We hire out loader cranes and their attachments to builders' merchants and site crews. We need a hydraulic grab that hangs from the crane and lifts strapped packs of bricks and blocks without pallets.

1. Lift 2,000 kg. The gap between the gripping faces runs from 400 to 1,400 mm; packs are up to 950 mm high. Grip only the lowest course, 200 mm high.
2. Grip length adjustable, reaching at least 1,050 mm on long packs.
3. Friction hold with a factor of 2, to EN 13155. The hold must survive a stopped engine or a burst hose, and the driver must see its pressure.
4. Go down between packs that stand 200 mm apart.
5. Own mass no more than 500 kg.
6. No more than 2,100 mm from the grab's lowest point to the crane's weld face. Closed, it stows on 1,250 x 1,150 mm.
7. The boom tip has a flat weld face, 120 x 50 mm. The crane gives two double-acting services, 180 to 210 bar and 25 to 75 l/min, with half-inch ISO 7241-A couplings. There is no electric supply.
8. At 25 l/min, close over the full range within 12 s. Turn endlessly under load, one turn within 8 s.
9. 6,000 lifts a year for 8 years, outdoors, -20 to 40 °C, in rain and cement grit. Hirers knock things about, lose loose pieces and forget the grease gun.
10. Our depots change worn gripping faces and bearings with hand tools.
11. 100 a year, at no more than €9,000 each.

The maker is a general engineering firm with machining, sheet and plate work, welding, presses and a paint line. It buys from foundries, forges, plastics and rubber moulders, heat treaters, platers and hydraulics dealers.

# The design

**What the pack asks of the grip**

2,000 kg weighs 19.6 kN. I take 0.6 for rubber on dry concrete. Two faces with a factor of 2 then need 19.6 x 2 / (2 x 0.6) = 33 kN a side. The grip sits about 1.1 m below the slides, so that lever sizes most of the grab. The hanger carries 2,000 + 500 = 2,500 kg, or 24.5 kN.

**How the jaws move**

| Choice | Option | Result |
|---|---|---|
| Jaw motion | Hinged tongs, 1,100 mm arms | Over 500 mm of travel the faces tilt ±13° and shift 29 mm in height |
| | **Sliding arms** | Faces stay upright and level with the lowest course |
| Beams in the head | In line | Closed, each has only 365 mm before it meets the other; 500 mm of travel pulls it out |
| | **Side by side** | 920 mm beams keep 420 mm in the guide at the widest gap |
| Leg | Tube 140 x 70 x 5, mitred | 434 MPa at the highest grip, above S355's 355 |
| | **Welded box, bent flanges** | 272 MPa, and the flange runs unbroken round the knee |
| Cylinder bore | 63 mm | 42 kN pull, 19 kN left at the rail |
| | 100 mm | Closes in 17 s |
| | **80 mm** | 76 kN pull, closes in 10 s |

The two arms are identical, one turned half a turn. Each has two legs 618 mm apart, and neighbouring beams run 92 mm apart between centres.

**Pull at the cylinder, grip at the rail**

At 180 bar the rod side gives 18 x 4,222 mm² = 76 kN. Closing by retracting keeps the rod in tension. The barrels stay on the head, so no hose follows an arm.

The lever presses the knee up against the end pads and the tail down on the floor pads. At 1,400 mm these bear about 300 mm apart. With greased pads at 0.15 friction, 76 / (1 + 2 x 0.15 x 1,143 / 300) = 35 kN is left. Side guiding takes a little more. I estimate 33 to 41 kN there, and 40 to 48 kN up to a gap of 1,100 mm, to be tested.

The rod is weakest at its piston thread's relief, 21.6 mm across: 76,000 / 366 = 208 MPa in 42CrMo4. Its threads' life over 48,000 grips must still be worked out, with the piston's preload. The barrel sees 21 x 80 / 12 = 140 MPa at 210 bar, and 210 MPa where the port seats leave 4 mm of wall. Opening oil, on 1.19 times the area, may push the locked side to 180 / (1 - 1.19 / 4) = 256 bar before its 4:1 check opens. That is within the hoses' 280, and puts 256 MPa on the wall at the port seats, under S355's yield.

**Legs that fit a 200 mm aisle**

The legs are 140 mm deep at the knee and 65 mm wide. The rail tube is let into their feet. From rubber face to the leg's back is 165 mm.

The cylinder can leave 48 kN at a rail. With the pack centred, the nearer leg takes 57% of it: 27.6 kN x 1.13 m = 31 kN m, over 114 cm³ at the side plates' windows = 272 MPa. A pack 100 mm off centre puts 74% there: 350 MPa, hardly under the yield of 355, so the thicker knee flange must be sized for off-centre packs. That section includes 4 mm knee plates, which end inside the guide at every gap. Doubling the side plates over their whole length instead would add about 30 kg, most of the margin under 500 kg.

Round the knee the inner flange's pull would bend it between the side plates, so a solid rib backs it.

**Slides that live in grit**

Each guide is a folded 8 mm channel with an inner wall, a divider and a 12 mm floor. Oil-filled polyamide pads line it. At the widest gap an end pad carries about 41 x 0.57 x 1,143 / 300 = 89 kN, a mean of about 10 MPa. The pads have 5 mm to wear above their inserts. Shims take up weld errors behind the middle and floor pads.

**Rail ends for long packs**

Telescopic ends set the rail from 1,010 to 1,200 mm at three settings. A screwed pin locks each one, and hangs on a chain so that it isn't lost.

**Hanging and turning**

The legs take 1,250 of the 2,100 mm height. A cross link with two pins at right angles keeps the grab plumb. Hanging plumb, each 30 mm pin sees about 80 MPa from the weight, and the lower one about 130 MPa with full slewing torque. With the boom tilted 60° along the upper pin, that pin sees about 250 MPa, against a yield of 650 for quenched and tempered 42CrMo4.

A widest pack has 2,000 x (1.4² + 1.2²) / 12 = 570 kg m², and the arms add about 170. Reaching 10 rpm in 1.2 s takes a mean of 740 x 1.05 / 1.2 = 650 N m. A bought 4.5 t vane rotator gives 790 N m at standstill with 180 bar. It swallows 0.28 l a turn, and two 0.8 mm throttles pass 2.8 l/min, which is 10 rpm. They take up pressure as the speed rises, so full speed comes later than 1.2 s. A slewing ring with motor and gearbox would need its own housing and oil swivel, so the price decides for the bought unit.

**Oil that stays locked**

A flow divider keeps the arms in step. Pilot-operated checks lock each rod side, and a burst valve sits in each rod-side port. Relief valves cap closing at 180 bar and opening at 100 bar. A gauge on the head would show one cylinder only, and its dial would turn away from the driver. So a battery-fed radio sensor reads each locked rod side, and a display at the driver's stand shows both. The display has a battery of its own, and the depot screws it to the crane, so that it isn't lost. It warns of a weak battery or a lost signal, and the driver then lifts nothing.

Four hoses loop from the boom to the rotator and six lie on the head. They are 3/8 two-wire hose, rated at 280 bar, with a least bend radius of 65 mm. Bends on the head are 75 mm or more.

**Pieces at 100 grabs a year**

Castings or forgings would need patterns or dies for a few hundred pieces a year. The price aim favours cut plate and bar.

| Pieces | Material | Process | What it asks of the shape |
|---|---|---|---|
| Leg flanges | S355 flat bar | Bent | Constant section, generous radii |
| Side plates, walls, webs, cheeks, deck | S355 | Laser-cut; pin holes reamed after welding | Flat profiles, ledges for fillets |
| Guide channel | S355, 8 mm | Cut, folded, drilled | 18 mm inside radius |
| Knee rib, rod bracket | S355, 45 and 40 mm | Flame-cut | Simple outlines |
| Rail tube, extensions, cross member | S355 tube | Sawn, drilled; extensions slotted | Stock sections |
| Barrel | S355 tube | Turned; honed after its bosses are welded | Bosses before the fine bore |
| Piston rod; hanger and cylinder pins | 42CrMo4 | Turned; chromed or zinc-plated | Rounded thread reliefs on the rod |
| Gland; piston | Ductile iron; C45 | Turned | Main diameters in one chucking |
| Bushes | 16MnCr5 | Turned, hardened, ground | Grinding stock |
| Wear pads | Oil-filled PA6 | Milled | Open channel |
| Rubbers | Natural rubber on S355 strip | Compression-moulded | Draft |
| Valve block | Aluminium 7075 | Milled, drilled, reamed | Straight drillings, plugged |

Rotator, cartridges, radio sensors with their display, seals, hoses and fasteners are bought.

**Building and servicing it**

1. Weld legs, arms, guides and head, then paint.
2. Fit pads and shims to the head.
3. Assemble the cylinders, slide them in and pin their bases.
4. Fit rail ends, lock pins and rubbers to the arms. Slide these in; fit keepers and rod pins.
5. Bolt on rotator and valve block; screw in the sensors and connect the hoses.
6. Pin the hanger, bleed, set the reliefs and test with an overload.

A worn pad loses two bolts and slides out along the beam; a middle pad follows once the end pad in front of it is out. The rubbers unscrew from the front.

The pivot bushes are pressed in, so each depot gets a screw puller. With 0.08 mm of interference and 0.15 friction, a pair in a rod bracket holds with about 45 kN. The puller's M16 screw gives that at 0.2 x 45 x 16 = 145 N m, which a long spanner reaches by hand. It pushes this pair, and the rotator's, straight through. The boom eye's two are drawn out from behind: a 32 mm bore there would leave the puller an edge of 0.4 mm, and the 35 mm bore gives it 1.9 mm.

**Check against the brief**

| Need | Verdict |
|---|---|
| 1 Load, packs | Gap 400 to 1,400 met between the long rubbers, **missed by 2 mm** at the rail ends: each stroke must grow by 1 mm; about 1,070 mm clear height; rail 100 mm high. The 2,000 kg lift is to be tested |
| 2 Grip length | Met, 1,180 mm over the outer rubbers' faces |
| 3 Hold | Factor 2 only just reached at 1,400 mm by estimate, to be tested, also on wet packs. At the estimate's low end any friction under 0.6 misses it there, as wet rubber may: the cylinders must then pull harder, and the legs bear it. **Missed with neglected pads**: at 0.3 friction 23 kN is left, a factor of 1.4. A grease pump driven by the opening oil must feed the pads, from a store that outlasts a hire; its dose, lines and store are to be worked out, and it adds mass and price. Locking and burst valves to be tested, and the rest of EN 13155 to be assessed. Pressure display met only while the hoses are whole: both locked rod sides are read at the driver's stand. If a hose between valve block and cylinder bursts, that side reads zero, though its burst valve still holds. **A leak there under 50 l/min doesn't shut that valve, and the grip is lost**: checks and sensors must move onto the barrels |
| 4 Aisle | Met, 165 mm |
| 5 Mass | Not shown. Budget 400 kg; the pieces add up to about 460 by estimate, only 8% under 500. Grease pump, brackets, knees and guard must share the 40 kg left, to be added up before release and weighed |
| 6 Size | Met: 1,875 mm high; 1,122 x 1,010 mm closed |
| 7 Crane | Met for the eye's foot, 110 x 40 mm, and the couplings. 75 l/min through the rotator's 6 mm drillings runs at 44 m/s: the pressure loss is to be worked out and tested, and wider drillings asked of the maker if it is too high |
| 8 Speed | Closing met by calculation: 2 x 4,222 mm² x 500 mm = 4.2 l, 10 s at 25 l/min. The rotator turns endlessly; a turn takes 6 s at best, to be tested |
| 9 Duty | 48,000 lifts. **Missed for want of margin**: rod-bracket welds are estimated at 55,000 to 75,000 full grips, to be tested, and the knees may just pass yield. Cold and grit are to be tested too. Lock pins and dust caps are tethered, but the head's hoses and sensors need a guard against knocks |
| 10 Depot work | Met: rubbers and slide pads with bolts and screws only, pivot bushes with the depot's screw puller |
| 11 Price | Not costed: bought parts and shop hours must be added up before release. Plate weldments, identical arms and the bought rotator serve it |

Four weak spots remain. The slim legs give the welds a finite life, so knees, rod brackets and guide mouths need a yearly inspection. At 48 kN one edge of the knee's bend may reach about 370 MPa on its surface, just past S355's yield. A break at either place drops the pack, and the bracket welds may last only 55 / 48 = 1.15 times the lifts: the brackets need a larger welded foot and the knees a thicker inner flange. Their sizes are to be worked out with the trade's usual margins, within what the grease pump and the guard leave of the 40 kg under 500. The pads need daily greasing, which can't be left to hirers. And a slow leak between valve block and cylinder loses the grip.

The model that follows doesn't have the grease pump, the larger bracket feet, the thicker knee flanges, the longer strokes, the checks and sensors on the barrels or the guard yet. It can't be released before pads, brackets, knees and locking are put right.

design.py (build123d, millimetres) builds the pieces and their assembly, and ends with product, the parts list, where each made piece names the folder of its shop programs. Its other words: bodies: what moves as one, the first standing still; joins: how the copies of a body hold; joints: a tree, each at 0 in the pose drawn; after: joints that move first; holds_by: the pair that keeps a setting, or hand, or load; stops: copies that meet at the end of a range; followers: pushed along until they touch; springs: their two ends; cables: drawn only; order: each copy with the way it comes from, and how far; show: about six seconds of the product at work; stands: false if it is held, hung or bolted down; mounted: what a wall, door or bench holds; comes_out: pulls right out; part_of: the larger machine; carries: the load of its use; yearly: how many are made in a year; spec: the ratings, loads, sizes and flows of such a product; drives: what moves each axis; tools: tool points with their payload. Part 1 of 3:

FILE: design.py
"""Hydraulic block grab for a loader crane: 2,000 kg, gap 400 to 1,400.

Two identical arms slide past each other in the head's twin guides, each pulled in by its own cylinder.
The head turns on a vane rotator, which hangs from the boom by a cross link.
X is the sliding direction, Y runs along the rails.
"""
from math import cos, pi, radians, sin, tan

from build123d import *


# ---- Travel
GAP, GAP_MIN, GAP_MAX = 780, 400, 1400
CLOSE, OPEN = (GAP - GAP_MIN) / 2, (GAP_MAX - GAP) / 2
STROKE = CLOSE + OPEN

# ---- Legs: welded boxes, drawn from their outer top corner, x outward and y up
LEG_X, LEG_TOP, LEG_H = 555, 1250, 1250
LEG_W, FLANGE_T = 65, 12
BEAM_H, BEAM_L = 140, 920
KNEE_W, LEAN = 140, 1
BEVEL, BEVEL_H = 6, 280
KNEE_R, CORNER_R, TAIL_R = 60, 22, 30
TAIL_SLOPE, TAIL_L = 30, 50
SIDE_T = 4
SIDE_INSET = 6  # the ledge for a fillet of 3 throat
KNEE_T, KNEE_H, KNEE_CUT, KNEE_GROOVE = 4, 315, 35, 5
KNEE_L, KNEE_POINT = 610, 60  # the knee plates end inside the guide at every gap
SOLE_T = 4
RIB_H, RIB_RUN, RIB_TIP = 28, 70, 5
RIB_SLOT, RIB_SLOT_R = 12, 87  # each side plate is welded to the rib through a slot under its knee plate
WINDOW_L, WINDOW_H, WINDOW_X = 340, 70, -380  # lightens the side plates under the knee plates
GUIDE_Y, LANE = 309, 46
LANES = (-GUIDE_Y - LANE, GUIDE_Y - LANE)
KEEPER_T, KEEPER_H, KEEPER_DROP, KEEPER_LIP, KEEPER_PITCH = 6, 64, 50, 6, 32  # an arm's two lips point apart, so side play can't free both
CROSS_W, CROSS_H, CROSS_X, CROSS_Z = 90, 90, 483, 1025
CROSS_WALL, CROSS_R = 8, 12
KNEE_FACE = LEG_W / 2 - SIDE_INSET + KNEE_T
CROSS_L = LANES[1] - LANES[0] - 2 * KNEE_FACE

# ---- Rails
RAIL_W, RAIL_H, RAIL_L, RAIL_WALL, RAIL_R = 60, 100, 850, 4, 8
RUBBER_T, RUBBER_DRAFT, RUBBER_HOLE, GROOVE_DEEP, GROOVE_PITCH = 20, 8, 18, 3, 66
STRIP_T, STRIP_H = 3, 96
LONG_L, LONG_PITCH, SHORT_L, SHORT_PITCH = 420, 160, 72, 36
BAR_T, BAR_H = 10, 42
RAIL_X = GAP / 2 + RUBBER_T + STRIP_T + BAR_T + RAIL_W / 2
RAIL_Z = LEG_TOP - LEG_H + RAIL_H / 2
EXT_W, EXT_H, EXT_WALL, EXT_R, EXT_END = 50, 90, 2.5, 6, 505
EXT_L, EXT_STEP, EXT_HOLES = 500, 47.5, 3
EXT_TRAVEL = (EXT_HOLES - 1) * EXT_STEP
EXT_SLOT, STOP_HOLE = 9, 10  # the long rubber's middle screw runs in a slot of the extension
TAIL_SHIM, TAIL_SHIM_T, TAIL_SHIM_PLUG = 40, 1.5, 12  # the shim keeps the extension from cocking in its tube
EXT_X = RAIL_X + RAIL_W / 2 - RAIL_WALL - EXT_W / 2  # the pack presses it against the tube's back wall
CAP_T, CAP_SUNK = 3, 4
SHOE_L = 76
SHOE_Y = (RAIL_L + SHOE_L) / 2  # the shoe butts on the tube where the first hole lines up
SHOE_T = EXT_X - EXT_W / 2 - (RAIL_X - RAIL_W / 2 - BAR_T)  # brings the short strip level with the long ones
SHORT_PROUD = 1  # makes up for what the extension gives
LOCK_Y, LOCK_BOSS_D, LOCK_BOSS_H = 130, 30, 20
LOCK_THREAD, LOCK_PITCH, LOCK_THREAD_L, DOG_D, DOG_L = 16, 2, 16, 12, 12
LOCK_HOLE = DOG_D + 1
LOCK_HEAD_D, LOCK_HEAD_H, TOMMY_D, TOMMY_L, TOMMY_TILT = 22, 22, 8, 50, 40
CHAIN_GROOVE, CHAIN_RING = (17, 3, 6), (19, 1.6)  # the pin turns in its chain's ring
EYE_W, EYE_T, EYE_HOLE, EYE_OUT = 22, 6, 10, 12

# ---- Guides and head
PLAY, SIDE_PLAY = 1, 2
GUIDE_L, GUIDE_W, GUIDE_H, GUIDE_T = 730, 196, 204, 8
GUIDE_R = 18  # a safe bend in S355
SKIRT_FLAT, SKIRT_DROP, SKIRT_R = 390, 110, 70
WALL_T = 5
DIVIDER_T, DIVIDER_RAKE = 8, 25
LANE_EDGE = 2 * LANE - DIVIDER_T / 2
SKIRT_Y = LANE_EDGE + GUIDE_T
PAD_L, PAD_T, PAD_LIP = 150, 12, 10
PAD_W = 2 * LANE - DIVIDER_T - 1  # the pad fills its lane, so that steel backs both lips
PAD_EDGE, PAD_PITCH = 16, 40
PAD_LEAD, PAD_BEVEL = 2, 6  # lead-in for the beam's tail; room for the bend and the welds
PAD_CROWN, PAD_CROWN_L = 0.2, 30  # follows the loaded beam's tilt
PAD_HOLE, INSERT, INSERT_L = 10, (12, 1.5), 7  # the pad has 5 to wear
PAD_GROOVE, PAD_GROOVE_L, PAD_GROOVE_DEEP = 6, 54, 3  # spreads the grease across the beam
SHIM_T = 2  # a pack of 0.5 leaves, 0 to 4 thick as the welded guide and beam ask; drawn as one piece
DOUBLER_T, DOUBLER_BACK, DOUBLER_BEVEL = 10, 5, 8  # under the roof, where the knee lifts against it; raises the roof by as much
PACKER_T, PACKER_W, PACKER_BEVEL = DOUBLER_T - SHIM_T, 62, 7  # brings the middle pads level with those on the doublers
PAD_BACK = LEG_TOP + PLAY / 2 + PAD_T
GUIDE_TOP = PAD_BACK + DOUBLER_T + GUIDE_T
MOUTH_ROW, MIDDLE_ROW = 349, 145
FLOOR_ROW, FLOOR_T = 136, 12
FLOOR_TOP = LEG_TOP - BEAM_H - PLAY / 2 - PAD_T - SHIM_T
WALL_H = GUIDE_TOP - FLOOR_TOP  # the inner wall and the divider stand on the floor
TAB_L, TAB_H, TAB_PITCH, TABS = 56, 6, 90, 4  # the divider is plug-welded through the floor
STOP_L, STOP_H, STOP_T, STOP_GAP = 50, 50, 6, 2
DECK_L, DECK_W, DECK_T, DECK_R = 240, 520, 15, 25
DECK_TOP = GUIDE_TOP + DECK_T
WEB_X, WEB_T, WEB_H, WEB_CORNER = 70, 6, 178, 18
CHEEK_T, CHEEK_GAP, CHEEK_LOW, CHEEK_POST, CHEEK_RAMP = 8, 96, 50, 115, 90
INNER_CHEEK_TOP, OUTER_CHEEK_TOP = 46, 30
END_X, END_T, END_W, END_H = 413, 6, 160, 142
PLATE_L, PLATE_W, PLATE_T, PLATE_PITCH, PLATE_AT = 90, 50, 1, 76, (86, 160)

# ---- Cylinders, 80 x 32 x 500
CYL_Y, CYL_Z, ROD_PIN_X = 80, 1193, 514
ROD_D = 32
BORE, BARREL_D = 80, 92
GLAND_FACE = 250
GLAND_L, GLAND_FLANGE, GLAND_THREAD, GLAND_PITCH = 50, 8, 85, 2
GLAND_NOSE_D, GLAND_NOSE_L, GLAND_LAND, GLAND_NECK, GLAND_BORE = 68, 9, 26, 4, 32.5
GLAND_RING, BACK_UP_T = (75.2, 11.5, 17), 1.4  # groove for O-ring 75 x 3 and its back-up ring: diameter, from, to
GUIDE_RING, ROD_SEAL, WIPER = (35, 5, 15), (40, 24, 30.3), (40, 43, 47)  # grooves in the gland
WIPER_MOUTH = 38
MOUTH_L, MOUTH_RELIEF, MOUTH_CONE = 16, 4, 4
PISTON_D, PISTON_L, PISTON_NUT = 79.4, 34, 13
WEAR_BAND, PISTON_SEAL = (77, 6, 16), (69, 22, 26.2)  # grooves in the piston
SPIGOT_D, SPIGOT_L, ROD_RING = 27, 10, (24, 4, 6.8)  # groove for O-ring 24 x 2
PISTON_THREAD, PISTON_PITCH = 24, 1.5
CLEVIS_THREAD, CLEVIS_PITCH, CLEVIS_THREAD_L = 27, 2, 28
SPANNER_D, SPANNER_DEEP, GLAND_SPANNER, PISTON_SPANNER = 6, 6, 68, 58
BASE_SPIGOT, BASE_PIN_X, BASE_BACK, BASE_CHAMFER, WELD_PREP = 8, 382, 409, 3, 5
BOSS_D, BOSS_H, BOSS_SEAT, OIL_HOLE = 26, 34, 44, 8
BURST_L = 18  # the burst valve in the rod side's boss
PORT_X = (-337, 204)
CLEVIS_W, CLEVIS_H, CLEVIS_NOSE, CLEVIS_BACK, CLEVIS_WEB, CLEVIS_SLOT, CLEVIS_R, CLEVIS_CHAMFER = 70, 60, 39, 71, 28, 41, 10.5, 4
BRACKET_T, BRACKET_R, BRACKET_LOW, BRACKET_WAIST = 40, 34, 1005, 38
GLAND_X = GLAND_FACE - GLAND_L
PISTON_X = GLAND_X - OPEN
BASE_X = GLAND_X - STROKE - PISTON_L - PISTON_NUT
BARREL_X = BASE_X - BASE_SPIGOT
BARREL_L = GLAND_FACE - GLAND_FLANGE - BARREL_X
ROD_L = ROD_PIN_X - CLEVIS_BACK - PISTON_X

# ---- Pins and bushes
PIN_HOLE, PIN_D, PIN_HEAD = 30, 29.92, 42
BUSH_SEAT, BUSH_D, BUSH_BORE, BUSH_L = 38, 38.08, 30.15, 18  # pressing closes the bore by 0.06
CLIP_GROOVE, CLIP_W, CLIP_T, CLIP_END = 28.6, 1.6, 1.5, 5  # DIN 471, 30 x 1.5
ROD_PIN_HEAD, ROD_PIN_GRIP = 6, CLEVIS_W + 0.3
BASE_PIN_GRIP = CHEEK_GAP + 2 * CHEEK_T + 1
HANGER_THREAD, HANGER_THREAD_L, UPPER_HEAD, LOWER_HEAD = 20, 38, 24, 8
PIN_FLAT, PIN_STOP = 17, (12, 30, 8)  # the head's flat lies against a welded block
CROSS_PIN, CROSS_PIN_L, CROSS_PIN_AT = 4, 32, 30  # a spring pin behind the nut
GREASE_HOLE, NIPPLE_THREAD, NIPPLE_L = 4, 6, 6  # DIN 71412 nipples

# ---- Hanger
UPPER_Z, LOWER_Z = 1805, 1537
HANGER_T, HANGER_W, HANGER_GAP, HANGER_L = 15, 76, 154, 228
LUG_GAP, LUG_R, LUG_TOP, LUG_SHOULDER = 41, 34, 118, 48
BOOM_EYE_T, BOOM_EYE_R, BOOM_EYE_W, BOOM_EYE_H = 40, 42, 110, 70
BOOM_BOSS_D, BOOM_BOSS_L = 60, HANGER_GAP - 1
BOOM_BOSS_BORE, BOOM_NIPPLE = 35, 38  # the bore leaves a puller an edge behind each bush
UPPER_GRIP, LOWER_GRIP = HANGER_GAP + 2 * HANGER_T + 1, LUG_GAP + 2 * HANGER_T + 1
RING_THREAD, RING_THREAD_L, RING_D, RING_HOLE = 16, 27, 63, 35  # DIN 580

# ---- Rotator, from the underside of its flange
ROT_D, ROT_NECK, ROT_CROWN = 170, 104, 84
ROT_FLANGE, ROT_FLANGE_T, ROT_BOLTS, HUB_D, HUB_FLATS, HUB_H, HUB_PORT_Z = 190, 16, 150, 88, 80, 40, 27.5
PILOT_D, PILOT_L, SAFETY_T = 80, 12, 1.3
COVER_Z, RING_Z, HOUSING_Z, CONE_Z, CROWN_Z = 41, 76, 124, 148, 200
ROT_EYE_Z, ROT_EYE_R, ROT_EYE_T = LOWER_Z - DECK_TOP, 38, 40
SHAFT_D, SHAFT_STEP, SHAFT_TOP, ROTOR_R, CAM_R = 50, 55, 183, 42, 60
CAM_LAND, CAM_RAMP = 25, 80  # degrees from the sealing land
VANE_T, VANE_L, SPRING_D, SPRING_POCKET = 12, 36, 8, 14
DUCT_D, DUCT_Y, DUCT_R, DUCT_PLUG_L = 8, 13, 52, 7
SWIVEL_Z, SWIVEL_SEALS = (155.5, 170.5), (148, 163, 178)
HUB_Z, HUB_SEALS, HUB_DUCT = (32.5, 22.5), (17.5, 27.5, 37.5), 6  # each line crosses into the hub between two O-rings
THRUST, LIP_SEAL = (55, 78, 16), (50, 58, 3.5)  # bearing 51111
SEAL_WALL = 2.5  # the shaft seal lies in a closed groove, whose outer wall bears the case pressure
REGISTER_D, REGISTER_H = 160, 3  # housing and cover each centre on a step of the cam ring
HUB_SPOT = 30  # the hub ports' spot faces run out through the flange, and make room for a socket on the banjo bolts
SHAFT_BUSH, LOWER_BUSH_L, TOP_BUSH_L = 55, 12, 20  # steel-backed PTFE; the rotor's 73 kN side load is 52 and 42 MPa on them
STACK_BOLTS, STACK_R, STACK_SEAT, STACK_L, STACK_RING_R = 10, 73, 70, 70, 64
STUB_D, STUB_THREAD, SHAFT_NUT = 45, 35, 58
SPLINE, SPLINE_L = (8, 36, 42, 7), 14  # ISO 14: teeth, core, outside, width
CLAMP_PORT_X, CLAMP_PORT_Y, CLAMP_PORT_Z = 33, 88, 140
TURN_PORT_ANGLE, TURN_PORT_Z, THROTTLE_L = 44, 166, 38
THROTTLE_BORE, SNUBBER_BORE = 0.8, 0.5

# ---- Valve block and fittings
G38, G14, G18 = (16.66, 1.337), (13.16, 1.337), (9.73, 0.907)  # ISO 228 pipe threads: diameter, pitch
PORT_L, PORT_DRILL_L, FITTING_L, FITTING_BORE = 13, 17, 11, 8
VALVE_W, VALVE_H, VALVE_AT, VALVE_SCREWS = 100, 76, (0, 210), [(0, -4), (40, 40)]
VALVE_SINK_D, VALVE_SINK = 14, 10
# The cartridges take the size 10 cavities, 7/8-14 UNF, with 2, 3 and 4 ways; each seal has a reamed land of its own
CAVITY, CAVITY_L, CAVITY_SEAT, CAVITY_LANDS = (22.23, 1.814), 13, 24, (19.05, 17.47, 15.87)
CAVITY_DEEP, CAVITY_PORTS, CAVITY_STEP = {2: 33.3, 3: 47.6, 4: 63.5}, (18, 34, 50), 5
CAVITY_LEAD, REAM_STOCK, REAM_RUNOUT, LAND_RUNOUT = 30, 0.27, 3, 0.6  # the lead-ins are a chamfer mill's 30 degrees
CHECK_X, RELIEF_X, LOW_Z, HIGH_Z, DIVIDER_Y, NOTCH_Y = 19, 21, 22, 56, -28, -10
DIVIDER_Z, FEED_Z, NOSE_Y = 29, 37, -1  # the divider's outlets pass over the checks' noses
WORK_Y, SENSOR_AT, PLUG_L, PLUG_SUNK = 3, (36, 2), 8, 1  # the sensors pass the elbow on the cross fitting by 2
GALLERY_D, BRANCH_D, PILOT_BORE = 8, 7, 5
HOSE_D, HOSE_BEND, HOSE_STRAIGHT, FERRULE_D, FERRULE_L = 18, 75, 8, 22, 44
BANJO_Z, BANJO_L, HOSE_END_L, ELBOW_H, ELBOW_L, ADAPTOR_L = 11.5, 78, 54, 46, 76, 20
CROSS_FITTING_Z, CROSS_FITTING_ARM = 26, 19
STEM_L, SENSOR_D, SENSOR_L, SENSOR_FLATS, SENSOR_HEX = 38, 34, 70, 27, 12  # the stems lift the sensors over the hose ends' nuts
COUPLER_L, COUPLER_TIP, COUPLER_TILT = 96, 16, 35
# The couplers end level with the eye's weld face; the crane's sockets lie higher on the boom
COUPLER_Z = UPPER_Z + BOOM_EYE_H - COUPLER_L * cos(radians(COUPLER_TILT)) - COUPLER_TIP / 2 * sin(radians(COUPLER_TILT))

FOOT = (Align.CENTER, Align.CENTER, Align.MIN)
CUT = Mode.SUBTRACT
POINT = 118  # drill point


# ======== Features and sketches that several pieces share

def disc(d, z0, z1, mode=Mode.ADD):
    """A round on the piece's axis."""
    add(Solid.make_cylinder(d / 2, z1 - z0, Plane.XY.offset(z0)), mode=mode)


def rod(d, start, end, mode=Mode.ADD):
    """A round from one point to another."""
    way = Vector(end) - Vector(start)
    add(Solid.make_cylinder(d / 2, way.length, Plane(start, z_dir=way)), mode=mode)


def groove(d, z0, z1, outside):
    """An outside groove down to d."""
    add(Solid.make_cylinder(outside, z1 - z0, Plane.XY.offset(z0)) - Solid.make_cylinder(d / 2, z1 - z0, Plane.XY.offset(z0)), mode=CUT)


def hexagon(flats, z0, z1):
    with BuildSketch(Plane.XY.offset(z0)) as section:
        RegularPolygon(flats / 2, 6, major_radius=False)
    extrude(section.sketch, amount=z1 - z0)


def drilled(d, depth, at, along):
    """A blind hole that ends in the drill's point."""
    mouth = Plane(at, z_dir=along)
    add(Solid.make_cylinder(d / 2, depth, mouth), mode=CUT)
    add(Solid.make_cone(d / 2, 0, d / 2 / tan(radians(POINT / 2)), mouth.offset(depth)), mode=CUT)


def tap_drill(d, pitch):
    return round((d - pitch) * 10) / 10


def tapped(thread, length, depth, at, along):
    """A blind thread (diameter, pitch) in its drilled hole."""
    drilled(tap_drill(*thread), depth, at, along)
    rod(thread[0], at, Vector(at) + Vector(along) * length, CUT)


def rims(part, z, d=None):
    """The circular edges at height z, or the one of diameter d among them."""
    found = part.edges().filter_by(GeomType.CIRCLE).filter_by(lambda e: abs(e.arc_center.Z - z) < 1e-4 and abs(e.normal().Z) > 0.99)
    return found.filter_by(lambda e: abs(2 * e.radius - d) < 1e-4) if d else found


def outline(*corners):
    """A polygon; a corner (x, y, r) is rounded."""
    with BuildSketch() as shape:
        Polygon(*[c[:2] for c in corners], align=None)
        for x, y, r in (c for c in corners if len(c) == 3):
            fillet(shape.vertices().sort_by_distance((x, y, 0))[0], r)
    return shape.sketch


def tube_section(w, h, wall, r):
    with BuildSketch() as shape:
        RectangleRounded(w, h, r)
        RectangleRounded(w - 2 * wall, h - 2 * wall, r - wall, mode=CUT)
    return shape.sketch


def make_ring(bore, outside, length):
    """Seal, washer or bush, standing on z = 0."""
    with BuildPart() as ring:
        disc(outside, 0, length)
        disc(bore, 0, length, CUT)
    return ring.part


UP, DOWN = (0, 0, 1), (0, 0, -1)
X, Y, BACK, FRONT = (1, 0, 0), (0, 1, 0), (-1, 0, 0), (0, -1, 0)
M8_HOLE, M16_HOLE = 9, 17.5


# ======== Arms

def outer_line(inset, tip=-LEG_H):
    """Corners of the leg's back from the tip to the tail, inset from its outer face."""
    kink = BEVEL_H - LEG_H + inset * tan(radians(BEVEL / 2))
    return [(-inset - (kink - tip) * tan(radians(BEVEL)), tip), (-inset, kink, CORNER_R + FLANGE_T / 2 - inset),
            (-inset, -inset, CORNER_R + FLANGE_T / 2 - inset), (-BEAM_L, -inset)]


def leg_front(y, inset):
    """The x of the leg's leaning front at height y."""
    return -KNEE_W + inset / cos(radians(LEAN)) - (y + BEAM_H) * tan(radians(LEAN))


def inner_line(inset):
    """Corners of the leg's front from the rail round the knee to the tail, inset from its outer face."""
    foot, under, tail_r = RAIL_H - LEG_H + 0.1, inset - BEAM_H, TAIL_R + FLANGE_T / 2 - inset
    ramp = TAIL_L - BEAM_L + inset * tan(radians(TAIL_SLOPE / 2))
    return [(leg_front(foot, inset), foot), (leg_front(under, inset), under, KNEE_R - FLANGE_T / 2 + inset), (ramp, under, tail_r),
            (inset - BEAM_L, under + (ramp + BEAM_L - inset) * tan(radians(TAIL_SLOPE)), tail_r), (inset - BEAM_L, -FLANGE_T)]


def flat_bar(corners):
    """The side view of a bent flange, about its centre line."""
    with BuildSketch() as shape:
        with BuildLine():
            FilletPolyline(*[c[:2] for c in corners], radius=[c[2] for c in corners[1:-1]])
        trace(line_width=FLANGE_T)
    return shape.sketch


OUTER_PATH = outer_line(FLANGE_T / 2, FLANGE_T / 2 * sin(radians(BEVEL)) - LEG_H)
INNER_PATH = inner_line(FLANGE_T / 2)


def make_outer_flange():
    with BuildPart() as flange:
        extrude(flat_bar(OUTER_PATH), amount=LEG_W / 2, both=True)
    return flange.part


KEEPER_HOLES = [-KEEPER_PITCH / 2, KEEPER_PITCH / 2]


def make_inner_flange():
    with BuildPart() as flange:
        extrude(flat_bar(INNER_PATH), amount=LEG_W / 2, both=True)
        for z in KEEPER_HOLES:
            rod(8, (-BEAM_L, -KEEPER_DROP, z), (FLANGE_T - BEAM_L, -KEEPER_DROP, z), CUT)
    return flange.part


RAIL_BACK = RAIL_X + RAIL_W / 2 - LEG_X
KNEE_AT = Vector(leg_front(-BEAM_H - KNEE_R + FLANGE_T / 2, FLANGE_T / 2 - KNEE_R), -BEAM_H - KNEE_R + FLANGE_T / 2)  # the centre of the knee's bend


def make_side_plate():
    back, front = outer_line(FLANGE_T), inner_line(FLANGE_T)
    rail_top = RAIL_H - LEG_H
    notch = [(leg_front(rail_top, FLANGE_T), rail_top), (RAIL_BACK, rail_top, RAIL_R), (RAIL_BACK, -LEG_H)]
    with BuildSketch() as slot:
        with BuildLine():
            CenterArc(KNEE_AT, RIB_SLOT_R, 0, 90)
        trace(line_width=RIB_SLOT)
        fillet(slot.vertices(), SIDE_T)
    with BuildPart() as plate:
        with BuildSketch():
            add(outline(*back[:-1], *front[:0:-1], *notch))
            add(slot.sketch, mode=CUT)
            with Locations((WINDOW_X, -BEAM_H / 2)):
                SlotOverall(WINDOW_L, WINDOW_H, mode=CUT)
        extrude(amount=SIDE_T, dir=UP)
    return plate.part


def make_knee_plate():
    """Lies in the recess between the flanges; the groove round it is filled with weld."""
    inset = FLANGE_T + KNEE_GROOVE
    low = -KNEE_H - (KNEE_W - 2 * inset) * tan(radians(KNEE_CUT))
    point = [(KNEE_POINT - KNEE_L, -inset, 30), (-KNEE_L, -BEAM_H / 2, 10), (KNEE_POINT - KNEE_L, inset - BEAM_H, 30)]
    with BuildPart() as plate:
        extrude(outline((-inset, -KNEE_H, 5), outer_line(inset)[2], *point, inner_line(inset)[1], (leg_front(low, inset), low, 5)), amount=KNEE_T, dir=UP)
    return plate.part


SOLE_W = LEG_W - 2 * (SIDE_INSET + SIDE_T)
SOLE_UP = RAIL_R + 2
SOLE_L = round(outer_line(FLANGE_T)[0][0] + SOLE_UP * tan(radians(BEVEL)) - RAIL_BACK - 0.1, 1)


def make_sole():
    with BuildPart() as sole:
        Box(SOLE_L, SOLE_W, SOLE_T, align=FOOT)
        Hole(3)  # vent and drain
    return sole.part


def make_knee_rib():
    """A solid crescent between the side plates: it shares the inner flange's pull round the bend, and keeps it from being pulled flat."""
    on_beam = lambda along, up: (KNEE_AT.X - along, FLANGE_T + up - BEAM_H)
    on_leg = lambda along, up: (leg_front(KNEE_AT.Y - along, FLANGE_T + up), KNEE_AT.Y - along)
    seat = [on_beam(RIB_RUN, 0), inner_line(FLANGE_T)[1], on_leg(RIB_RUN, 0)]
    bend = (*inner_line(FLANGE_T + RIB_H)[1][:2], KNEE_R + RIB_H)
    back = [on_leg(RIB_RUN, RIB_TIP), on_leg(0, RIB_H), bend, on_beam(0, RIB_H), on_beam(RIB_RUN, RIB_TIP)]
    with BuildPart() as rib:
        extrude(outline(*seat, *back), amount=SOLE_W, dir=UP)
    return rib.part


def make_keeper():
    with BuildPart() as keeper:
        with BuildSketch():
            with Locations((KEEPER_LIP / 2, 0)):
                RectangleRounded(LEG_W + KEEPER_LIP, KEEPER_H, 4)
        extrude(amount=KEEPER_T)
        with Locations(*[(x, 0, KEEPER_T) for x in KEEPER_HOLES]):
            CounterSinkHole(M8_HOLE / 2, 9, counter_sink_angle=90)
    return keeper.part


def make_cross_member():
    with BuildPart() as member:
        extrude(tube_section(CROSS_W, CROSS_H, CROSS_WALL, CROSS_R), amount=CROSS_L / 2, both=True)
        rod(6, (0, -CROSS_H / 2, 0), (0, 0, 0), CUT)  # vent
    return member.part


def make_rod_bracket():
    front, back = CROSS_X - CROSS_W / 2 - ROD_PIN_X, CROSS_X + CROSS_W / 2 - ROD_PIN_X
    seat, low = CROSS_Z + CROSS_H / 2 - CYL_Z, BRACKET_LOW - CYL_Z
    with BuildPart() as bracket:
        extrude(outline((BRACKET_R, low, 5), (BRACKET_R, BRACKET_R, 25), (-BRACKET_R, BRACKET_R, 15), (-BRACKET_R, -BRACKET_WAIST, 30),
                        (front + 4, seat + 20, 20), (front + 4, seat), (back, seat, CROSS_R), (back, low)), amount=BRACKET_T, dir=UP)
        Hole(BUSH_SEAT / 2)
    return bracket.part


LONG_AT = [-RAIL_L / 4, RAIL_L / 4]


def make_rail_tube():
    with BuildPart() as tube:
        extrude(tube_section(RAIL_W, RAIL_H, RAIL_WALL, RAIL_R), amount=RAIL_L / 2, both=True)
        for z in (-LOCK_Y, LOCK_Y):
            rod(LOCK_HOLE, (0, 0, z), (RAIL_W / 2, 0, z), CUT)
        for z in LONG_AT:  # for the stop screws
            rod(STOP_HOLE, (0, 0, z), (-RAIL_W / 2, 0, z), CUT)
    return tube.part


LONG_HOLES = [-LONG_PITCH, 0, LONG_PITCH]
SHORT_HOLES = [-SHORT_PITCH / 2, SHORT_PITCH / 2]
BAR_HOLES = [middle + x for middle in LONG_AT for x in LONG_HOLES]
BAR_L = RAIL_L - 20


def make_tapped_bar(length, thickness, holes):
    with BuildPart() as bar:
        with BuildSketch():
            RectangleRounded(length, BAR_H, 4)
            with Locations(*[(x, 0) for x in holes]):
                Circle(4, mode=CUT)
        extrude(amount=thickness)
    return bar.part


def make_face_bar():
    return make_tapped_bar(BAR_L, BAR_T, BAR_HOLES)


def make_end_shoe():
    return make_tapped_bar(SHOE_L, SHOE_T, SHORT_HOLES)


def make_strip(length, holes):
    with BuildPart() as strip:
        with BuildSketch():
            RectangleRounded(length, STRIP_H, 6)
            with Locations(*[(x, 0) for x in holes]):
                Circle(M8_HOLE / 2, mode=CUT)
        extrude(amount=-STRIP_T)
    return strip.part


def make_rubber(length, thickness, holes):
    """Bonded to its strip; the grooves take up grit, and the screw heads lie deep in the holes."""
    with BuildPart() as rubber:
        with BuildSketch():
            RectangleRounded(length - 2, STRIP_H - 2, 6)
        extrude(amount=thickness, taper=RUBBER_DRAFT)
        with BuildSketch(Plane.YZ):
            with Locations((-GROOVE_PITCH / 2, thickness), (GROOVE_PITCH / 2, thickness)):
                Circle(GROOVE_DEEP)
        extrude(amount=length, both=True, mode=CUT)
        with Locations(*[(x, 0) for x in holes]):
            Cone(RUBBER_HOLE / 2, RUBBER_HOLE / 2 + 1, thickness, align=FOOT, mode=CUT)
    return rubber.part


def make_long_strip():
    return make_strip(LONG_L, LONG_HOLES)


def make_short_strip():
    return make_strip(SHORT_L, SHORT_HOLES)


def make_long_rubber():
    return make_rubber(LONG_L, RUBBER_T, LONG_HOLES)


def make_short_rubber():
    return make_rubber(SHORT_L, RUBBER_T + SHORT_PROUD, SHORT_HOLES)


EXT_STATIONS = [EXT_END - LOCK_Y + k * EXT_STEP for k in range(EXT_HOLES)]
SLOT_START = EXT_END - LONG_AT[1] - 2
SLOT_END = EXT_END - LONG_AT[1] + EXT_TRAVEL - (EXT_SLOT - 8) / 2  # meets the stop screw at the last hole


def make_rail_extension():
    """From its outer end inward; the holes set the rail from 1,010 to 1,200."""
    with BuildPart() as tube:
        extrude(tube_section(EXT_W, EXT_H, EXT_WALL, EXT_R), amount=EXT_L)
        for z in EXT_STATIONS:
            rod(LOCK_HOLE, (0, 0, z), (EXT_W / 2, 0, z), CUT)
        with BuildSketch(Plane.YZ):
            with Locations((0, (SLOT_START + SLOT_END) / 2)):
                SlotCenterToCenter(SLOT_END - SLOT_START, EXT_SLOT, rotation=90)
        extrude(amount=-EXT_W, mode=CUT)
    return tube.part


def make_tail_shim():
    """Plug-welded to the extension's inner end, and dressed flat."""
    with BuildPart() as shim:
        with BuildSketch():
            RectangleRounded(TAIL_SHIM, TAIL_SHIM, 4)
            Circle(TAIL_SHIM_PLUG / 2, mode=CUT)
        extrude(amount=TAIL_SHIM_T)
    return shim.part


def make_extension_cap():
    with BuildPart() as cap:
        with BuildSketch():
            RectangleRounded(EXT_W - 2 * EXT_WALL - 0.3, EXT_H - 2 * EXT_WALL - 0.3, EXT_R - EXT_WALL)
        extrude(amount=CAP_T)
    return cap.part


def make_lock_boss():
    with BuildPart() as boss:
        disc(LOCK_BOSS_D, 0, LOCK_BOSS_H)
        chamfer(rims(boss, LOCK_BOSS_H), 1)
        Hole(LOCK_THREAD / 2)
    return boss.part


LOCK_NECK_D, LOCK_NECK_L = 13, 4
LOCK_HEAD_Z = LOCK_THREAD_L + LOCK_NECK_L
TOMMY_Z = LOCK_HEAD_Z + (CHAIN_GROOVE[2] + LOCK_HEAD_H) / 2
CHAIN_Z = [LOCK_HEAD_Z + z for z in CHAIN_GROOVE[1:]]


def make_lock_pin():
    """Its point enters a hole of the extension, and its head is drawn tight on the boss."""
    with BuildPart() as pin:
        disc(DOG_D, -DOG_L, 0)
        disc(LOCK_THREAD, 0, LOCK_THREAD_L)
        disc(LOCK_NECK_D, LOCK_THREAD_L, LOCK_HEAD_Z)
        disc(LOCK_HEAD_D, LOCK_HEAD_Z, LOCK_HEAD_Z + LOCK_HEAD_H)
        chamfer(rims(pin, -DOG_L) + rims(pin, 0, LOCK_THREAD) + rims(pin, LOCK_HEAD_Z + LOCK_HEAD_H), 1)
        groove(CHAIN_GROOVE[0], *CHAIN_Z, LOCK_HEAD_D)
        rod(TOMMY_D, (-LOCK_HEAD_D, 0, TOMMY_Z), (LOCK_HEAD_D, 0, TOMMY_Z), CUT)
    return pin.part


def make_chain_eye():
    with BuildPart() as eye:
        with BuildSketch():
            Circle(EYE_W / 2)
            Rectangle(EYE_OUT, EYE_W, align=(Align.MAX, Align.CENTER))
            Circle(EYE_HOLE / 2, mode=CUT)
        extrude(amount=EYE_T)
    return eye.part


# ======== Head

PAD_MID = PAD_EDGE - PAD_L / 2
PAD_BOLTS = [(0, -PAD_PITCH / 2), (0, PAD_PITCH / 2)]
DOUBLER_X, DOUBLER_L = MOUTH_ROW + PAD_MID, PAD_L - 2 * DOUBLER_BACK
DOUBLER_IN, DOUBLER_OUT = -LANE_EDGE - WALL_T, LANE_EDGE - GUIDE_R + DOUBLER_BEVEL


def pad_holes(*rows):
    """Bolt places in the two lanes of a guide."""
    return [(side * x, lane + y) for lane in (-LANE, LANE) for side in (1, -1) for x in rows for _, y in PAD_BOLTS]


def grease_points(row):
    """The middle of one pad in each lane, at the end where its beam comes in."""
    return [(side * (row + PAD_MID), -side * LANE) for side in (1, -1)]


def skirt(top, depth=GUIDE_H, rake=0):
    """The side view of a guide wall: the cut corners let the knees pass when the grab is closed."""
    end = GUIDE_L / 2
    flat = end - (end - SKIRT_FLAT / 2) * (depth - SKIRT_DROP) / (GUIDE_H - SKIRT_DROP)
    return outline((end, top), (-end, top), (rake - end, -SKIRT_DROP, SKIRT_R), (-flat, -depth, 10), (flat, -depth, 10), (end - rake, -SKIRT_DROP, SKIRT_R))


def upright(rake=0):
    """A wall between roof and floor, stepped down under the doublers."""
    with BuildSketch() as shape:
        add(skirt(-GUIDE_T, WALL_H, rake))
        with Locations((-DOUBLER_X, -GUIDE_T), (DOUBLER_X, -GUIDE_T)):
            Rectangle(PAD_L, 2 * DOUBLER_T, mode=CUT)
    return shape.sketch


def make_guide_channel():
    """The roof and the skirt, in one fold."""
    with BuildPart() as channel:
        with BuildSketch(Plane.YZ):
            edge = SKIRT_Y - GUIDE_W
            add(outline((edge, 0), (edge, -GUIDE_T), (LANE_EDGE, -GUIDE_T, GUIDE_R), (LANE_EDGE, -GUIDE_H), (SKIRT_Y, -GUIDE_H), (SKIRT_Y, 0, GUIDE_R + GUIDE_T)))
        extrude(amount=GUIDE_L / 2, both=True)
        with BuildSketch(Plane.XZ):
            Rectangle(GUIDE_L, 2 * GUIDE_H, align=(Align.CENTER, Align.MAX))
            add(skirt(0), mode=CUT)
        extrude(amount=GUIDE_W, both=True, mode=CUT)
        with Locations(*pad_holes(MOUTH_ROW, MIDDLE_ROW)):
            Hole(PAD_HOLE / 2)
        with Locations(*grease_points(MOUTH_ROW)):
            Hole(NIPPLE_THREAD / 2)
    return channel.part


def make_roof_doubler():
    """Welded all round; the bevel lies in the fold. Its holes suit either end of the guide."""
    with BuildPart() as doubler:
        with Locations((0, DOUBLER_IN)):
            Box(DOUBLER_L, DOUBLER_OUT - DOUBLER_IN, DOUBLER_T, align=(Align.CENTER, Align.MIN, Align.MIN))
        chamfer(doubler.edges().filter_by(Axis.X).group_by(Axis.Z)[-1].sort_by(Axis.Y)[-1], DOUBLER_BEVEL)
        with Locations(*pad_holes(PAD_MID), (0, -LANE), (0, LANE)):
            Hole(PAD_HOLE / 2)
    return doubler.part


def make_guide_wall():
    with BuildPart() as wall:
        extrude(upright(), amount=WALL_T, dir=UP)
    return wall.part


def make_guide_divider():
    with BuildPart() as divider:
        with BuildSketch():
            add(upright(DIVIDER_RAKE))
            with Locations((0, -WALL_H - TAB_H / 2)):
                with GridLocations(TAB_PITCH, 0, TABS, 1):
                    Rectangle(TAB_L, TAB_H)
        extrude(amount=DIVIDER_T, dir=UP)
    return divider.part


def make_guide_floor():
    with BuildPart() as floor:
        with Locations((0, LANE_EDGE)):
            Box(SKIRT_FLAT, GUIDE_W - GUIDE_T, FLOOR_T, align=(Align.CENTER, Align.MAX, Align.MIN))
        with GridLocations(TAB_PITCH, 0, TABS, 1):
            Box(TAB_L + 1.2, DIVIDER_T + 1.2, FLOOR_T, align=FOOT, mode=CUT)
        with Locations(*pad_holes(FLOOR_ROW)):
            Hole(PAD_HOLE / 2)
        with Locations(*grease_points(FLOOR_ROW)):
            Hole(NIPPLE_THREAD / 2)
    return floor.part


def make_stop_block():
    with BuildPart() as block:
        with BuildSketch():
            RectangleRounded(STOP_L, STOP_H, 3)
        extrude(amount=STOP_T)
    return block.part


def make_wear_pad():
    """Its back lies on z = 0; the lips guide the beam sideways. With its two bolts out, it slides out along the beam."""
    start, top = PAD_EDGE - PAD_L, PAD_T + PAD_LIP
    with BuildPart() as pad:
        with Locations((PAD_MID, 0)):
            Box(PAD_L, PAD_W, top, align=FOOT)
        chamfer(pad.edges().filter_by(Axis.Y).group_by(Axis.Z)[-1], PAD_LIP + PAD_LEAD)
        chamfer(pad.edges().filter_by(Axis.X).group_by(Axis.Z)[0], PAD_BEVEL)
        with BuildSketch(Plane.XZ):
            Polygon((start, PAD_T), (PAD_EDGE - PAD_CROWN_L, PAD_T), (PAD_EDGE, PAD_T - PAD_CROWN), (PAD_EDGE, top), (start, top), align=None)
        extrude(amount=(LEG_W + SIDE_PLAY) / 2, both=True, mode=CUT)
        with Locations(*PAD_BOLTS):
            Hole(INSERT[0] / 2)
        with BuildSketch(Plane.XY.offset(PAD_T)):
            with Locations((PAD_MID, 0)):
                SlotOverall(PAD_GROOVE_L, PAD_GROOVE, rotation=90)
        extrude(amount=-PAD_GROOVE_DEEP, mode=CUT)
        with Locations((PAD_MID, 0)):
            Hole(GREASE_HOLE / 2)
    return pad.part


def make_pad_shim():
    with BuildPart() as shim:
        with BuildSketch():
            with Locations((PAD_MID, 0)):
                RectangleRounded(PAD_L, PAD_W - 2 * PAD_BEVEL, 2)
            with Locations(*PAD_BOLTS, (PAD_MID, 0)):
                Circle(M8_HOLE / 2, mode=CUT)
        extrude(amount=-SHIM_T)
    return shim.part


PACKER_SECTION = [(s * y, z) for s in (1, -1) for y, z in
                  [(PACKER_W / 2 - PACKER_BEVEL, -PACKER_T), (PACKER_W / 2, PACKER_BEVEL - PACKER_T), (PACKER_W / 2, 0)][::s]]


def make_pad_packer():
    """The bevels clear the fold."""
    with BuildPart() as packer:
        with BuildSketch(Plane.YZ.offset(PAD_MID)):
            Polygon(*PACKER_SECTION, align=None)
        extrude(amount=PAD_L / 2, both=True)
        with Locations(*PAD_BOLTS):
            Hole(M8_HOLE / 2)
    return packer.part


def make_cross_web():
    """Drawn from the cylinders' height; each notch takes two cheeks with a cylinder between them."""
    top, half = GUIDE_TOP - CYL_Z, GUIDE_Y - LANE_EDGE - WALL_T
    with BuildPart() as web:
        with BuildSketch():
            with Locations((0, top - WEB_H / 2)):
                plate = Rectangle(2 * half, WEB_H)
            chamfer(plate.vertices().group_by(Axis.Y)[-1], WEB_CORNER)
            with Locations((-CYL_Y, -CHEEK_LOW), (CYL_Y, -CHEEK_LOW)):
                Rectangle(CHEEK_GAP + 2 * CHEEK_T + 0.2, WEB_H, align=(Align.CENTER, Align.MIN), mode=CUT)
        extrude(amount=WEB_T)
    return web.part


def make_cheek(top):
    """Drawn from the base pin: it leads the cylinder's pull from the pin to the deck."""
    end, deck = BASE_PIN_X - END_X, GUIDE_TOP - CYL_Z
    near, far, low = BASE_PIN_X - CHEEK_POST, BASE_PIN_X + WEB_X + 2 * WEB_T, INNER_CHEEK_TOP - END_H + 8
    with BuildPart() as cheek:
        extrude(outline((end, low), (end + 40, low, 20), (end + 40 + CHEEK_RAMP, -CHEEK_LOW, 40), (far, -CHEEK_LOW, 10), (far, deck),
                        (near, deck), (near, top, 12), (end, top)), amount=CHEEK_T, dir=UP)
        Hole(PIN_HOLE / 2)
    return cheek.part


def make_inner_cheek():
    return make_cheek(INNER_CHEEK_TOP)


def make_outer_cheek():
    return make_cheek(OUTER_CHEEK_TOP)


def make_end_plate():
    with BuildPart() as plate:
        with BuildSketch():
            RectangleRounded(END_W, END_H, 4)
        extrude(amount=END_T)
    return plate.part


ROTATOR_HOLES = [(x * ROT_BOLTS / 2, y * ROT_BOLTS / 2) for x in (-1, 1) for y in (-1, 1)]
VALVE_HOLES = [(VALVE_AT[0] + x, VALVE_AT[1] + y) for x, y in VALVE_SCREWS]
PLATE_HOLES = [(PLATE_AT[0], PLATE_AT[1] + s * PLATE_PITCH / 2) for s in (-1, 1)]


def make_deck():
    with BuildPart() as deck:
        with BuildSketch():
            RectangleRounded(DECK_L, DECK_W, DECK_R)
        extrude(amount=-DECK_T)
        Hole(PILOT_D / 2 + 0.25)
        for holes, thread in ((ROTATOR_HOLES, 16), (VALVE_HOLES, 8), (PLATE_HOLES, 4)):
            with Locations(*holes):
                Hole(thread / 2)
    return deck.part


def make_rating_plate():
    with BuildPart() as plate:
        with BuildSketch():
            RectangleRounded(PLATE_W, PLATE_L, 4)
            with GridLocations(0, PLATE_PITCH, 1, 2):
                Circle(2.25, mode=CUT)
        extrude(amount=PLATE_T)
    return plate.part


# ======== Cylinders: each piece on its own z, which points toward the rod's end

PORT_AT = [x - BARREL_X for x in PORT_X]
MOUTH_Z = BARREL_L - MOUTH_L


def make_barrel():
    with BuildPart() as barrel:
        disc(BARREL_D, 0, BARREL_L)
        disc(BORE, 0, BARREL_L, CUT)
        disc(GLAND_THREAD, MOUTH_Z, BARREL_L, CUT)
        disc(GLAND_THREAD + 0.5, MOUTH_Z - MOUTH_RELIEF, MOUTH_Z, CUT)
        with Locations((0, 0, MOUTH_Z - MOUTH_RELIEF - MOUTH_CONE)):  # lead-in for the seals
            Cone(BORE / 2, GLAND_THREAD / 2 - 0.54 * GLAND_PITCH, MOUTH_CONE, align=FOOT, mode=CUT)
        chamfer(rims(barrel, 0, BARREL_D), WELD_PREP)
        for z in PORT_AT:
            rod(BOSS_D + 0.2, (0, BOSS_SEAT, z), (0, BARREL_D, z), CUT)
            rod(OIL_HOLE, (0, 0, z), (0, BARREL_D, z), CUT)
    return barrel.part


BASE_L, BASE_PIN_Z = BASE_BACK + BARREL_X, -BASE_PIN_X - BARREL_X


def make_cylinder_base():
    with BuildPart() as base:
        disc(BARREL_D, -BASE_L, 0)
        disc(BORE - 0.1, 0, BASE_SPIGOT)
        chamfer(rims(base, 0, BARREL_D), WELD_PREP)
        chamfer(rims(base, -BASE_L), BASE_CHAMFER)
        chamfer(rims(base, BASE_SPIGOT), 1)
        rod(PIN_HOLE, (-BARREL_D, 0, BASE_PIN_Z), (BARREL_D, 0, BASE_PIN_Z), CUT)
    return base.part


def make_port_boss():
    with BuildPart() as boss:
        disc(BOSS_D, 0, BOSS_H)
        chamfer(rims(boss, BOSS_H), 0.5)
        Hole(G38[0] / 2)
    return boss.part


GLAND_SHOULDER = GLAND_L - GLAND_FLANGE
GLAND_HOLES = [(GLAND_SPANNER / 2 * cos(radians(a)), GLAND_SPANNER / 2 * sin(radians(a))) for a in range(45, 360, 90)]


def make_gland():
    with BuildPart() as gland:
        disc(GLAND_NOSE_D, 0, GLAND_NOSE_L)
        disc(BORE - 0.08, GLAND_NOSE_L, GLAND_LAND)
        disc(GLAND_THREAD, GLAND_LAND, GLAND_SHOULDER - GLAND_NECK)
        disc(GLAND_THREAD - 3, GLAND_SHOULDER - GLAND_NECK, GLAND_SHOULDER)
        disc(BARREL_D, GLAND_SHOULDER, GLAND_L)
        chamfer(rims(gland, GLAND_NOSE_L, BORE - 0.08) + rims(gland, GLAND_LAND, GLAND_THREAD) + rims(gland, GLAND_L), 1)
        groove(*GLAND_RING, BARREL_D)
        disc(GLAND_BORE, 0, GLAND_L, CUT)
        for seat in (GUIDE_RING, ROD_SEAL, WIPER, (WIPER_MOUTH, WIPER[2], GLAND_L)):
            disc(*seat, CUT)
        for x, y in GLAND_HOLES:
            drilled(SPANNER_D, SPANNER_DEEP, (x, y, GLAND_L), DOWN)
    return gland.part


PISTON_HOLES = [(-PISTON_SPANNER / 2, 0), (PISTON_SPANNER / 2, 0)]


def make_piston():
    with BuildPart() as piston:
        disc(PISTON_D, 0, PISTON_L)
        chamfer(rims(piston, 0) + rims(piston, PISTON_L), 1)
        groove(*WEAR_BAND, BORE)
        groove(*PISTON_SEAL, BORE)
        disc(PISTON_THREAD, 0, PISTON_L, CUT)
        disc(SPIGOT_D, PISTON_L - SPIGOT_L - 0.5, PISTON_L, CUT)
        chamfer(rims(piston, PISTON_L, SPIGOT_D), 1)
        for x, y in PISTON_HOLES:
            drilled(SPANNER_D, SPANNER_DEEP, (x, y, 0), UP)
    return piston.part


ROD_TAIL = PISTON_L + PISTON_NUT
RELIEF_L, RELIEF_R = 4, 1


def make_piston_rod():
    """From the piston's shoulder. Both threads end in a rounded relief, as they carry the pull of every grip."""
    with BuildPart() as piston_rod:
        disc(PISTON_THREAD, -ROD_TAIL, -SPIGOT_L - RELIEF_L)
        disc(PISTON_THREAD - 2.4, -SPIGOT_L - RELIEF_L, -SPIGOT_L)
        disc(SPIGOT_D - 0.06, -SPIGOT_L, 0)
        disc(ROD_D, 0, ROD_L)
        disc(CLEVIS_THREAD - 3, ROD_L, ROD_L + RELIEF_L)
        disc(CLEVIS_THREAD, ROD_L + RELIEF_L, ROD_L + CLEVIS_THREAD_L)
        chamfer(rims(piston_rod, -ROD_TAIL) + rims(piston_rod, ROD_L + CLEVIS_THREAD_L) + rims(piston_rod, ROD_L, ROD_D), 1.5)
        chamfer(rims(piston_rod, -SPIGOT_L, SPIGOT_D - 0.06), 0.5)
        for d, z in ((PISTON_THREAD - 2.4, -SPIGOT_L - RELIEF_L), (CLEVIS_THREAD - 3, ROD_L)):
            fillet(rims(piston_rod, z, d) + rims(piston_rod, z + RELIEF_L, d), RELIEF_R)
        groove(ROD_RING[0], -ROD_RING[2], -ROD_RING[1], ROD_D)
    return piston_rod.part


SET_SCREW_X = -CLEVIS_BACK + 14

def make_clevis():
    with BuildPart() as clevis:
        with Locations((CLEVIS_NOSE, 0, 0)):
            Box(CLEVIS_NOSE + CLEVIS_BACK, CLEVIS_W, CLEVIS_H, align=(Align.MAX, Align.CENTER, Align.CENTER))
        chamfer(clevis.edges().filter_by(Axis.Y).group_by(Axis.X)[-1], CLEVIS_CHAMFER)
        with BuildSketch():
            with Locations((CLEVIS_WEB - CLEVIS_BACK, 0)):
                RectangleRounded(CLEVIS_NOSE + CLEVIS_BACK, CLEVIS_SLOT, CLEVIS_R, align=(Align.MIN, Align.CENTER))
        extrude(amount=CLEVIS_H, both=True, mode=CUT)
        rod(PIN_HOLE, (0, -CLEVIS_W, 0), (0, CLEVIS_W, 0), CUT)
        rod(CLEVIS_THREAD, (-CLEVIS_BACK, 0, 0), (CLEVIS_WEB + CLEVIS_R - CLEVIS_BACK, 0, 0), CUT)
        rod(8, (SET_SCREW_X, 0, -CLEVIS_H / 2), (SET_SCREW_X, 0, 0), CUT)  # set screw
    return clevis.part


def make_lip_seal(bore, outside, length):
    """A U-ring, open toward z = 0."""
    with BuildPart() as seal:
        with BuildSketch(Plane.XZ):
            lip = (outside - bore) / 8
            Polygon((bore / 2, 0), (bore / 2 + lip, 0), ((bore + outside) / 4, length / 2), (outside / 2 - lip, 0), (outside / 2, 0),
                    (outside / 2, length), (bore / 2, length), align=None)
        revolve(axis=Axis.Z)
    return seal.part


def make_split_ring(bore, outside, length):
    with BuildPart() as ring:
        add(make_ring(bore, outside, length))
        Box(outside, 2, length, align=(Align.MIN, Align.CENTER, Align.MIN), mode=CUT)
    return ring.part


def make_wiper():
    with BuildPart() as wiper:
        disc(WIPER[0], 0, WIPER[2] - WIPER[1])
        with Locations((0, 0, WIPER[2] - WIPER[1])):
            Cone(WIPER_MOUTH / 2 - 0.3, ROD_D / 2 + 0.8, GLAND_L - WIPER[2] + 1, align=FOOT)
        Hole(ROD_D / 2 - 0.5)
    return wiper.part


def make_o_ring(bore, cord):
    with BuildPart() as ring:
        Torus((bore + cord) / 2, cord / 2)
    return ring.part


# ======== Pins and hanger

def grease_way(end, way, to):
    """A nipple's thread in a pin's end, and the drilling out to the gap between two bushes."""
    tapped((NIPPLE_THREAD, 1), NIPPLE_L + 2, NIPPLE_L + 5, (0, 0, end), (0, 0, way))
    drilled(GREASE_HOLE, abs(to - end) + 2, (0, 0, end), (0, 0, way))
    rod(GREASE_HOLE, (0, 0, to), (PIN_HOLE, 0, to), CUT)


ROD_PIN_L = ROD_PIN_GRIP + CLIP_W + CLIP_END


def make_rod_pin():
    with BuildPart() as pin:
        disc(PIN_HEAD, -ROD_PIN_HEAD, 0)
        disc(PIN_D, 0, ROD_PIN_L)
        chamfer(rims(pin, -ROD_PIN_HEAD) + rims(pin, ROD_PIN_L), 1)
        groove(CLIP_GROOVE, ROD_PIN_GRIP, ROD_PIN_GRIP + CLIP_W, PIN_HOLE)
        grease_way(ROD_PIN_L, -1, CLEVIS_W / 2)
    return pin.part


BASE_PIN_L = BASE_PIN_GRIP + 2 * (CLIP_W + CLIP_END)


def make_base_pin():
    with BuildPart() as pin:
        disc(PIN_D, -BASE_PIN_L / 2, BASE_PIN_L / 2)
        chamfer(pin.edges().filter_by(GeomType.CIRCLE), 1)
        groove(CLIP_GROOVE, BASE_PIN_GRIP / 2, BASE_PIN_GRIP / 2 + CLIP_W, PIN_HOLE)
        groove(CLIP_GROOVE, -BASE_PIN_GRIP / 2 - CLIP_W, -BASE_PIN_GRIP / 2, PIN_HOLE)
    return pin.part


def hanger_pin(pin, head, grip):
    """The nut seats on the shoulder, so it can't pinch the link; the flat keeps the pin from turning."""
    disc(PIN_HEAD, -head, 0)
    disc(PIN_D, 0, grip)
    disc(HANGER_THREAD - 3.6, grip, grip + RELIEF_L)
    disc(HANGER_THREAD, grip + RELIEF_L, grip + HANGER_THREAD_L)
    chamfer(rims(pin, -head) + rims(pin, grip, PIN_D), 1)
    chamfer(rims(pin, grip + HANGER_THREAD_L), 1.5)
    add(Solid.make_box(PIN_HEAD, PIN_HEAD, head, Plane((-PIN_FLAT - PIN_HEAD, -PIN_HEAD / 2, -head))), mode=CUT)
    rod(CROSS_PIN, (-PIN_HOLE, 0, grip + CROSS_PIN_AT), (PIN_HOLE, 0, grip + CROSS_PIN_AT), CUT)


def make_upper_pin():
    with BuildPart() as pin:
        hanger_pin(pin, UPPER_HEAD, UPPER_GRIP)
        tapped((RING_THREAD, 2), RING_THREAD_L + 4, RING_THREAD_L + 10, (0, 0, -UPPER_HEAD), UP)
    return pin.part


def make_lower_pin():
    with BuildPart() as pin:
        hanger_pin(pin, LOWER_HEAD, LOWER_GRIP)
        grease_way(-LOWER_HEAD, 1, LOWER_GRIP / 2)
    return pin.part


def make_pivot_bush():
    with BuildPart() as bush:
        disc(BUSH_D, 0, BUSH_L)
        Hole(BUSH_BORE / 2)
        chamfer(bush.edges().filter_by(GeomType.CIRCLE), 0.5)
    return bush.part


def make_pin_stop():
    with BuildPart() as block:
        with BuildSketch():
            RectangleRounded(*PIN_STOP[:2], 2)
        extrude(amount=PIN_STOP[2])
    return block.part


def make_boom_boss():
    """Fills the fork, so that the bushes carry the pin close to the cheeks."""
    end = BOOM_BOSS_L / 2
    with BuildPart() as boss:
        disc(BOOM_BOSS_D, -end, end)
        disc(BOOM_BOSS_BORE, -end, end, CUT)
        disc(BUSH_SEAT, -end, BUSH_L - end, CUT)
        disc(BUSH_SEAT, end - BUSH_L, end, CUT)
        chamfer(rims(boss, -end) + rims(boss, end), 1)
        rod(NIPPLE_THREAD, (0, 0, BOOM_NIPPLE), (0, -BOOM_BOSS_D, BOOM_NIPPLE), CUT)
    return boss.part


def make_boom_eye():
    """Its flat top is welded to the crane's tip."""
    with BuildPart() as eye:
        with BuildSketch():
            Circle(BOOM_EYE_R)
            Polygon((BOOM_EYE_R, 0), (BOOM_EYE_W / 2, BOOM_EYE_H), (-BOOM_EYE_W / 2, BOOM_EYE_H), (-BOOM_EYE_R, 0), align=None)
        extrude(amount=BOOM_EYE_T)
        Hole(BOOM_BOSS_D / 2 + 0.1)
    return eye.part


def make_hanger_cheek():
    half = HANGER_W / 2
    with BuildPart() as cheek:
        with BuildSketch():
            add(outline((half, 0), (-half, 0), (-half, -HANGER_L, 6), (half, -HANGER_L, 6)))
            Circle(half)
        extrude(amount=HANGER_T, dir=UP)
        Hole(PIN_HOLE / 2)
    return cheek.part


def make_hanger_lug():
    half, touch = HANGER_GAP / 2, (LUG_R * cos(radians(30)), -LUG_R * sin(radians(30)))
    with BuildPart() as lug:
        with BuildSketch():
            Polygon(touch, (half, LUG_SHOULDER), (half, LUG_TOP), (-half, LUG_TOP), (-half, LUG_SHOULDER), (-touch[0], touch[1]), align=None)
            Circle(LUG_R)
        extrude(amount=HANGER_T)
        Hole(PIN_HOLE / 2)
    return lug.part


# ======== Rotator: one bought unit, drawn with its inside
# Its vane spring is drawn as a tube, and its row of balls as one piece with the cage

def about(angle, r, z=0):
    """A point at an angle from the rotator's port side, -Y."""
    return (r * sin(radians(angle)), -r * cos(radians(angle)), z)


STACK_PLACES = [about(360 / STACK_BOLTS * k, STACK_R)[:2] for k in range(STACK_BOLTS)]
THRUST_Z = RING_Z - THRUST[2]


def spline(play=0):
    teeth, core, outside, width = SPLINE
    with BuildSketch() as shape:
        with PolarLocations(core / 2, teeth):
            Rectangle(2 * (outside - core), width + play)
        Circle((outside + play) / 2, mode=Mode.INTERSECT)
        Circle((core + play) / 2)
    return shape.sketch


def make_register():
    """The rim that goes round a step of the cam ring, just short of its shoulder."""
    return make_ring(REGISTER_D + 0.04, ROT_D, REGISTER_H - 0.2)
